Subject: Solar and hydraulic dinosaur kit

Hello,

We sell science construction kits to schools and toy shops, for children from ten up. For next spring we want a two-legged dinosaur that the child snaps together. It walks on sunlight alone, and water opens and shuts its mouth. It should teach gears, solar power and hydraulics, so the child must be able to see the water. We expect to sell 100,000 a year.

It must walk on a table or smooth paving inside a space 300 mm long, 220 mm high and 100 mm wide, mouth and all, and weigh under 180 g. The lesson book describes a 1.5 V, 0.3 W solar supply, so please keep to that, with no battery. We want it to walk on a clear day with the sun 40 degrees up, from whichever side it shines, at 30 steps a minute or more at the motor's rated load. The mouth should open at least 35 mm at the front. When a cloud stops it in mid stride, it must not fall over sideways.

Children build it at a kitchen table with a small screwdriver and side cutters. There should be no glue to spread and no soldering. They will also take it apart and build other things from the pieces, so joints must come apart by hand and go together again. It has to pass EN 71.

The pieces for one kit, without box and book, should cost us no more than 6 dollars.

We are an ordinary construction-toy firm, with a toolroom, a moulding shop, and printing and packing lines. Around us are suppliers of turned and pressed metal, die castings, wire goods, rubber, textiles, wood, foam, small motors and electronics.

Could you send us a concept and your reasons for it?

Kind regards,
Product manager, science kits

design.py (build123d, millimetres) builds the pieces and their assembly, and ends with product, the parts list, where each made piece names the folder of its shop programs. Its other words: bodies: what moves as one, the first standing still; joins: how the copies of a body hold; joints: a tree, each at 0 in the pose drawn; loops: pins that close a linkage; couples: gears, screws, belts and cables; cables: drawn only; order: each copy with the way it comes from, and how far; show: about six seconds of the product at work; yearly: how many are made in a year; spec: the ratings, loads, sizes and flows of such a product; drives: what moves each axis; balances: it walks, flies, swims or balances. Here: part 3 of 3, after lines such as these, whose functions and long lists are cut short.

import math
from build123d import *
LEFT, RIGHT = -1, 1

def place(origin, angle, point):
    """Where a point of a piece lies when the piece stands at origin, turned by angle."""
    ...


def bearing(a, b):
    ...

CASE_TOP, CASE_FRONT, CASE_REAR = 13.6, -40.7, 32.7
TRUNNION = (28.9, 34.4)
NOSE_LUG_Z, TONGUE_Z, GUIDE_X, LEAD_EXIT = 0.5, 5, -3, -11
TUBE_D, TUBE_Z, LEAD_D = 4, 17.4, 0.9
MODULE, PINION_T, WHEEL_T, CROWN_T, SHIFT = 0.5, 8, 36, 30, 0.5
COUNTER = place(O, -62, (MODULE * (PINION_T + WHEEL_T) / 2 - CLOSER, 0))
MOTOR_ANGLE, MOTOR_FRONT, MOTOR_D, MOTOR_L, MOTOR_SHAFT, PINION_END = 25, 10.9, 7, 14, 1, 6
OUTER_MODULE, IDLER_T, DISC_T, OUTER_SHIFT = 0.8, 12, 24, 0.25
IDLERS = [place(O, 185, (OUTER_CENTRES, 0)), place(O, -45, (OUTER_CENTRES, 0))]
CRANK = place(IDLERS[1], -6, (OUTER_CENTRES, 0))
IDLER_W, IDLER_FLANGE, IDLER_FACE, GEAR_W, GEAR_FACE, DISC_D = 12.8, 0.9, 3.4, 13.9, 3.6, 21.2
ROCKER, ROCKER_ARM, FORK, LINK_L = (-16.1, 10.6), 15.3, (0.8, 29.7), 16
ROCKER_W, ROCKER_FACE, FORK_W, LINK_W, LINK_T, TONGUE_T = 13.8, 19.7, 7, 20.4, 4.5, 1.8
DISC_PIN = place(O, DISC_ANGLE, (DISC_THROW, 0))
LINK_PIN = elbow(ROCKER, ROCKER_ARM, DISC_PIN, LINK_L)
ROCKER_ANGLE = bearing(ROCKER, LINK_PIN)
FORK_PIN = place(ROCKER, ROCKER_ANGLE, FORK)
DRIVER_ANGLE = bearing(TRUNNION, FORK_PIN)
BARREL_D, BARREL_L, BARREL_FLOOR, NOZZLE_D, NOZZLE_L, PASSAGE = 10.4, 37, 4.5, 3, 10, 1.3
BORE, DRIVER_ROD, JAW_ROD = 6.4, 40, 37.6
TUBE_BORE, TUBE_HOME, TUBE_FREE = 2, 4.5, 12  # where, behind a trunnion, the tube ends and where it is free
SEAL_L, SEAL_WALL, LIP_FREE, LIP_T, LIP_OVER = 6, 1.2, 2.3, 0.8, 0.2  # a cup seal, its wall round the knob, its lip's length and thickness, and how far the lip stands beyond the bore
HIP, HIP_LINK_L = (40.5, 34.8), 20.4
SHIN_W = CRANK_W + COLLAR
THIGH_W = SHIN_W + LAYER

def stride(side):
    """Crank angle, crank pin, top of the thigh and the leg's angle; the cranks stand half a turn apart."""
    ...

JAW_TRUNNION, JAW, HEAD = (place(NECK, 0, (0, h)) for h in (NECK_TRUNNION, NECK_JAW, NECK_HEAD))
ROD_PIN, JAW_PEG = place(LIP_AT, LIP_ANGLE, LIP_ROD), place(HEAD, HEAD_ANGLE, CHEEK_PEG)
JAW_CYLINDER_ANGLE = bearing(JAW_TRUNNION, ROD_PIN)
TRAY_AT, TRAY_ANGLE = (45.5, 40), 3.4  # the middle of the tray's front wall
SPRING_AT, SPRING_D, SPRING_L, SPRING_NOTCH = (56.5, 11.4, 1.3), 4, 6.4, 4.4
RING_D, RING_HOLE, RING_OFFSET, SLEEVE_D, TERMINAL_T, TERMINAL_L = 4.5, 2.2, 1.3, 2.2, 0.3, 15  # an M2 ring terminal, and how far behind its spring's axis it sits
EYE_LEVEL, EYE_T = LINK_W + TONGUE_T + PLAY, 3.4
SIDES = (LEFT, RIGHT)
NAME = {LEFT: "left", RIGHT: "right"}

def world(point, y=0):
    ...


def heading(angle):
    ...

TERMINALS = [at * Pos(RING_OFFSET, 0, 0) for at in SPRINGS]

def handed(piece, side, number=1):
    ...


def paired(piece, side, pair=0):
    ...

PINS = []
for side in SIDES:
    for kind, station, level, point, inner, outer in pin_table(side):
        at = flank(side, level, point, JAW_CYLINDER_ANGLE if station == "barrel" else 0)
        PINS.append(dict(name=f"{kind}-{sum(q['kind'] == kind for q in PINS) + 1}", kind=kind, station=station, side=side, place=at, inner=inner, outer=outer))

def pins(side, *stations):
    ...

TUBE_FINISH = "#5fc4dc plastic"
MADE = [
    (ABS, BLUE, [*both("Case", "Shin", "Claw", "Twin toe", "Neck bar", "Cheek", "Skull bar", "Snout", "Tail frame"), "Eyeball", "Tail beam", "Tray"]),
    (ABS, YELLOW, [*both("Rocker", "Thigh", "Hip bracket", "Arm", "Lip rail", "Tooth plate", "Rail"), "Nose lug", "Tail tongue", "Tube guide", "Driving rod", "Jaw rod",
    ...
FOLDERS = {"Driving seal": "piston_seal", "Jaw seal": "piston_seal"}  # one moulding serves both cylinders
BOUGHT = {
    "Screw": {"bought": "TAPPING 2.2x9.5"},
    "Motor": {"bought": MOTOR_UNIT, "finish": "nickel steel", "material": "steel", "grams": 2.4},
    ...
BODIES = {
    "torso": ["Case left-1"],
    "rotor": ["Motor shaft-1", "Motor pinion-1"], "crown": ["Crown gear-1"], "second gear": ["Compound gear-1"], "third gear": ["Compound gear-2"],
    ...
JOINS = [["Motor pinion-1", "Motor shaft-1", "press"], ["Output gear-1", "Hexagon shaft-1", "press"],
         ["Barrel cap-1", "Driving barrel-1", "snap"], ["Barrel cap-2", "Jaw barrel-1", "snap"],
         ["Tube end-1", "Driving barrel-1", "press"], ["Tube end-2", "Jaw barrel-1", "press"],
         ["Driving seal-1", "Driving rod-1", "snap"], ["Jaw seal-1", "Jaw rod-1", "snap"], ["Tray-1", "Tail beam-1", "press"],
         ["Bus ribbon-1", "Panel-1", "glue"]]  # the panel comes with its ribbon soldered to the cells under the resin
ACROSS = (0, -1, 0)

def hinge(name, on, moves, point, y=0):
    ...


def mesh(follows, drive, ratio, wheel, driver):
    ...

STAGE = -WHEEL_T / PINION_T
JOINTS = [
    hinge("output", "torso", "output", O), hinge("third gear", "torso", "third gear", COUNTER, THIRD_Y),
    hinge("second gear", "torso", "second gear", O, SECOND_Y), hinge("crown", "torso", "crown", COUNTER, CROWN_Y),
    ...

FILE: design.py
COUPLES = [
    mesh("third gear", "output", STAGE, "Compound gear-2", "Output gear-1"), mesh("second gear", "third gear", STAGE, "Compound gear-1", "Compound gear-2"),
    mesh("crown", "second gear", STAGE, "Crown gear-1", "Compound gear-1"), mesh("rotor", "crown", -CROWN_T / PINION_T, "Motor pinion-1", "Crown gear-1"),
    {"follows": "jaw piston", "drive": "driving piston", "ratio": -1, "cable": True}]
LOOPS = [{"between": ["driving rod", "left rocker"], "at": world(FORK_PIN, -FORK_W), "axis": ACROSS},
         {"between": ["jaw rod", "head"], "at": world(ROD_PIN), "axis": ACROSS},
         {"between": ["jaw", "head"], "type": "slot", "at": world(JAW_PEG), "axis": ACROSS, "along": heading(bearing(JAW, JAW_PEG))}]
for side in SIDES:
    hand, (_, crank_pin, top, _) = NAME[side], stride(side)
    case, foot, bracket, frame = handed("Case", side), paired("Foot bar", side), handed("Hip bracket", side), handed("Tail frame", side)
    BODIES |= {
        f"{hand} front idler": [paired("Idler", side)], f"{hand} rear idler": [paired("Idler", side, 1)], f"{hand} crank": [paired("Crank gear", side)],
        f"{hand} link": [paired("Rocker link", side)], f"{hand} rocker": [handed("Rocker", side)], f"{hand} hip link": [paired("Hip link", side)],
        f"{hand} leg": [handed("Thigh", side), handed("Shin", side), foot, paired("Front toe bar", side), paired("Rear toe bar", side), handed("Claw", side, 2), handed("Twin toe", side, 2)]}
    JOINS += [[a, b, "press"] for a, b in (
        (paired("Journal", side), "Hexagon shaft-1"), (paired("Crank disc", side), paired("Journal", side)), (handed("Neck bar", side), case), (bracket, case),
        (paired("Tail link", side, 1), frame), (paired("Tail link", side), frame),
        (paired("Front toe bar", side), foot), (paired("Rear toe bar", side), foot), *[(handed("Twin toe", side, n), handed("Claw", side, n)) for n in (1, 2)],
        (paired("Eyeball", side), paired("Eye ring", side)), (paired("Eyelid", side), paired("Eye ring", side)), (handed("Tooth plate", side), handed("Jaw plate", side)))]
    JOINS += [[handed("Rail", side), "Tray-1", "snap"], [paired("Foam pad", side), "Tray-1", "glue"], [paired("Foam pad", side), "Panel-1", "glue"],
              [paired("Ring terminal", side), paired("Terminal spring", side), "clamp"]]
    JOINTS += [
        hinge(f"{hand} front idler", "torso", f"{hand} front idler", IDLERS[0], side * GEAR_W), hinge(f"{hand} rear idler", "torso", f"{hand} rear idler", IDLERS[1], side * GEAR_W),
        hinge(f"{hand} crank", "torso", f"{hand} crank", CRANK, side * GEAR_W), hinge(f"{hand} leg", f"{hand} crank", f"{hand} leg", crank_pin, side * SHIN_W),
        hinge(f"{hand} hip", "torso", f"{hand} hip link", HIP, side * SHIN_W),
        hinge(f"{hand} link", "output", f"{hand} link", DISC_PIN, side * LINK_W), hinge(f"{hand} rocker", "torso", f"{hand} rocker", ROCKER, side * ROCKER_W)]
    COUPLES += [mesh(f"{hand} {n} idler", "output", -DISC_T / IDLER_T, paired("Idler", side, k), paired("Crank disc", side)) for k, n in enumerate(("front", "rear"))]
    COUPLES += [mesh(f"{hand} crank", f"{hand} rear idler", -IDLER_T / DISC_T, paired("Crank gear", side), paired("Idler", side, 1))]
    LOOPS += [{"between": [f"{hand} leg", f"{hand} hip link"], "at": world(top, side * THIGH_W), "axis": ACROSS},
              {"between": [f"{hand} link", f"{hand} rocker"], "at": world(LINK_PIN, side * EYE_LEVEL), "axis": ACROSS}]
for q in PINS:
    if q["station"] != "barrel":
        JOINS.append([q["name"], q["inner"], "press"])
    if q["kind"] in ("Headed pin", "Axle pin"):
        JOINS.append([q["name"], q["inner"], "snap"])
    elif q["outer"] and q["kind"] != "Rod pin":
        JOINS.append([q["name"], q["outer"], "snap" if "ivot" in q["kind"] else "press"])
    next((copies for copies in BODIES.values() if q["inner"] in copies), BODIES["torso"]).append(q["name"])
for side in SIDES:
    JOINS += [[paired("Idler", side, k), handed("Case", side), "snap"] for k in (0, 1)]
    JOINS += [[handed("Rocker", side), handed("Case", side), "snap"], [paired("Rocker link", side), paired("Crank disc", side), "snap"]]


# ---- Order of assembly
def put(way, *copies, travel=30):
    """One step; way is a side, or a direction."""
    return {"put": list(copies), "from": (0, way, 0) if way in SIDES else way, "travel": travel}


def group(name, first, *steps):
    return {"group": name, "steps": [{"put": [first]}, *steps]}


def cylinder_steps(name, number, angle, *last):
    out, aside = Vector(heading(angle)), Vector(heading(angle - 90))
    return [group(f"{name} piston", f"{name} rod-1", put(heading(angle + 180), f"{name} seal-1", travel=8)),
            group(f"{name} cylinder", f"{name} barrel-1", put(heading(angle), f"@{name} piston", travel=40),
                  {"put": [f"Barrel cap-{number}"], "path": [tuple(out * 5.6), tuple(aside * 14)]}, put(heading(angle + 180), f"Tube end-{number}", travel=10), *last)]


def claw_steps(side, n):
    return group(f"{NAME[side]} claw {n}", handed("Claw", side, n), put(-side, handed("Twin toe", side, n)))


UP = heading(TRAY_ANGLE + 90)
ORDER = [
    group("output shaft", "Hexagon shaft-1", put(LEFT, "Output gear-1"), put(LEFT, "Journal-1")),
    {"group": "motor", "steps": [{"put": ["Motor-1", "Motor shaft-1"]}, put(heading(MOTOR_ANGLE + 180), "Motor pinion-1", travel=10)]},
    *cylinder_steps("Driving", 1, DRIVER_ANGLE), *cylinder_steps("Jaw", 2, JAW_CYLINDER_ANGLE, *[put(s, *pins(s, "barrel")) for s in SIDES]),
    {"put": ["Case left-1"]}, put(RIGHT, "Nose lug-1", "Tail tongue-1", "Tube guide-1", "Round shaft-1"),
    *[put(RIGHT, n, travel=40) for n in ("@output shaft", "Compound gear-2", "Compound gear-1", "@motor", "Crown gear-1", "Journal-2", "Case right-1")],
    put(RIGHT, "Screw-1", "Screw-2")]
for side in SIDES:
    ORDER += [put(side, paired("Idler", side), paired("Idler", side, 1)), put(side, paired("Crank disc", side)), put(side, paired("Rocker link", side)), put(side, handed("Rocker", side))]
ORDER += [
    put(heading(ROCKER_ANGLE + 90), "@Driving cylinder"),
    *[put(s, *names) for s in SIDES for names in (pins(s, "trunnion"), [handed("Hip bracket", s)], pins(s, "tail root"))],
    group("tail", "Tail beam-1", *[put(s, *names) for s in SIDES for names in (pins(s, "beam"), [paired("Tail stay", s)], pins(s, "stay"), [handed("Tail frame", s)], pins(s, "tail top", "lead"))]),
    put(heading(0), "@tail", travel=40), put(LEFT, "Tail link-1", "Tail link-3"), put(RIGHT, "Tail link-2", "Tail link-4"),
    put(LEFT, "Neck bar left-1"), put(RIGHT, "@Jaw cylinder", travel=40), put(RIGHT, "Neck bar right-1"),
    *[put(s, *pins(s, "head", "jaw", "shoulder")) for s in SIDES],
    group("skull", "Snout left-1", put(RIGHT, *pins(RIGHT, "chin")), put(RIGHT, "Snout right-1"),
          *[put(s, *names) for s in SIDES for names in (pins(s, "snout", "lip"), [handed("Skull bar", s)], pins(s, "brow", "nape", "eye"))]),
    put(LEFT, "Lip rail left-1"), put(RIGHT, "@skull", travel=60), put(RIGHT, "Lip rail right-1")]
for side in SIDES:
    ORDER += [put(side, *pins(side, "cheek", "rod")), put(side, handed("Cheek", side)),
              group(f"{NAME[side]} eye", paired("Eye ring", side), put(side, paired("Eyeball", side)), put(side, paired("Eyelid", side))), put(side, f"@{NAME[side]} eye")]
ORDER += [group("teeth", "Tooth plate left-1", put(RIGHT, *pins(RIGHT, "teeth")), put(RIGHT, "Tooth plate right-1")),
          put(LEFT, "Jaw plate left-1"), put(RIGHT, "@teeth", travel=50), put(RIGHT, "Jaw plate right-1")]
for side in SIDES:
    hand = NAME[side]
    ORDER += [put(side, handed("Arm", side)), put(side, *pins(side, "wrist")), claw_steps(side, 1), put(side, f"@{hand} claw 1"),
              put(side, paired("Crank gear", side), paired("Hip link", side)), put(side, *pins(side, "axle", "hip")), claw_steps(side, 2),
              group(f"{hand} foot", paired("Foot bar", side), put(-side, paired("Front toe bar", side), paired("Rear toe bar", side)), put(side, *pins(side, "toe", "paw")), put(side, f"@{hand} claw 2")),
              group(f"{hand} leg", handed("Shin", side), put(side, *pins(side, "knee", "ankle")), put(side, handed("Thigh", side), f"@{hand} foot")),
              put(side, f"@{hand} leg", travel=70), put(side, *pins(side, "crank", "thigh"))]
ORDER += [group("solar module", "Tray-1", put(UP, "Foam pad-1", "Foam pad-2"), put(UP, "Panel-1", "Bus ribbon-1", "Terminal spring-1", "Terminal spring-2"), put(UP, "Rail left-1", "Rail right-1")),
          put(UP, "@solar module"), put(heading(TRAY_ANGLE), "Ring terminal-1", "Ring terminal-2")]


# ---- Leads and tube
def way_through(points):
    """Points (x, height, y) on the torso, each with the direction in which the line passes it."""
    spots = [Vector(world(q[:2], q[2])) for q in points]
    return [["torso", tuple(q), tuple((spots[min(k + 1, len(spots) - 1)] - spots[max(k - 1, 0)]).normalized())] for k, q in enumerate(spots)]


def lead(side, finish):
    y, end = side * 0.55, TERMINALS[SIDES.index(side)] * Pos(TERMINAL_L, 0, 0)
    start = place(COUNTER, MOTOR_ANGLE, (MOTOR_FRONT + MOTOR_L, 0))
    inside = [(30.2, -0.4), (29, -5), (21, -10.4), (16, -12.4), (14.6, -16), (17.6, -19), (22, -18), (28, -12.4), (CASE_REAR - 1, LEAD_EXIT), (CASE_REAR + 3, LEAD_EXIT)]
    outside = [(48, -8, 8), (55.5, 4, 16), (58, 16, 17.5), (68, 23, 16.5), (90, 26, 14), (113, 29, 12), (127, 37, SPRING_AT[1])]
    middle = way_through([(*start, y), *[(*q, y) for q in inside], *[(x, z, side * w) for x, z, w in outside]])[1:]
    return {"d": LEAD_D, "finish": finish, "through": [["torso", world(start, y), heading(MOTOR_ANGLE)], *middle, ["torso", tuple(end.position), heading(TRAY_ANGLE + 180)]]}


TUBE = {"d": TUBE_D, "finish": TUBE_FINISH, "through": [
    ["driving barrel", world(place(TRUNNION, DRIVER_ANGLE, (-TUBE_FREE, 0))), heading(DRIVER_ANGLE + 180)],
    *[["torso", world(at), heading(angle)] for at, angle in (((50, 32.5), -15), ((61, 22), -90), ((50, 11.5), 178), ((24, TUBE_Z), 175), ((GUIDE_X + 6, TUBE_Z), 180), ((-17, TUBE_Z), 185), ((-33, 11.6), 190))],
    ["jaw barrel", world(place(JAW_TRUNNION, JAW_CYLINDER_ANGLE, (-TUBE_FREE, 0))), heading(JAW_CYLINDER_ANGLE)]]}

WATER = {"d": PASSAGE - 0.2, "finish": "clear", "through": [
    ["driving rod", world(place(FORK_PIN, DRIVER_ANGLE, (LIP_FREE - DRIVER_ROD, 0))), heading(DRIVER_ANGLE + 180)], *TUBE["through"],
    ["jaw rod", world(place(ROD_PIN, JAW_CYLINDER_ANGLE, (LIP_FREE - JAW_ROD, 0))), heading(JAW_CYLINDER_ANGLE)]]}

product = {
    "name": "Solar hydraulic dinosaur",
    "yearly": 100000,
    "pieces": {n: {"folder": FOLDERS.get(n, n.lower().replace(" ", "_")), "material": material, "finish": finish} for material, finish, names in MADE for n in names} | BOUGHT,
    "bodies": BODIES,
    "joins": JOINS,
    "joints": JOINTS,
    "loops": LOOPS,
    "couples": COUPLES,
    # The motor gives 1.2 mN m an ampere and idles on 8 mA; 342 to 1, 55% through the four meshes. Rated at 140 mA and 6,000 rpm; the panel's 195 mA limit the stall.
    # The peak load is 18 mN m: lifting the body 12, the pivots 4, the pump 2. At mid stroke, while the body sinks, seals (0.4 N), head and water take 8.
    # So it walks on 90 mA, with the sun 30 degrees high along the body (from the side the rails' shade then leaves only 80), and at 30 turns a minute under its mean load in full sun.
    "drives": [{"joint": "output", "by": ["Motor-1", "Motor shaft-1"], "rated": 0.029, "peak": 0.042, "speed": 105}],
    # One rail: the panel, three cells of 6 cm2 in series: 1.8 V open, 1.5 V under load and 200 mA shorted in full sun, so it needs no fuse.
    # Plus runs from the left spring through the red lead to the motor, minus back through the black lead to the right spring.
    # There is no switch, driver or sensor: shade stops it.
    "cables": [TUBE, WATER, lead(LEFT, "red rubber"), lead(RIGHT, "black rubber")],
    "balances": True,  # it walks: the body rocks through 10 degrees from foot to foot, and stands on them without power
    "order": ORDER,
    "show": [{"move": {"output": 720}, "seconds": 7, "steady": True}],
    "spec": {"grams": 150, "volts": 1.5, "watts": 0.3,
             # The stalled motor pushes the driving piston with 3.9 N at mid stroke, 1.2 bar; near the stroke's ends the swelling tube limits the pressure
             "loads": [{"in": barrel_copy, "bar": 3} for barrel_copy in ("Driving barrel-1", "Jaw barrel-1")],
             "flows": [{"of": "water", "bar": 3, "in": world(place(at, angle, (BARREL_FLOOR + 0.5, 0))), "out": world(place(at, angle, (-NOZZLE_L, 0))), "bore": 1}
                       for at, angle in ((TRUNNION, DRIVER_ANGLE), (JAW_TRUNNION, JAW_CYLINDER_ANGLE))]},
}
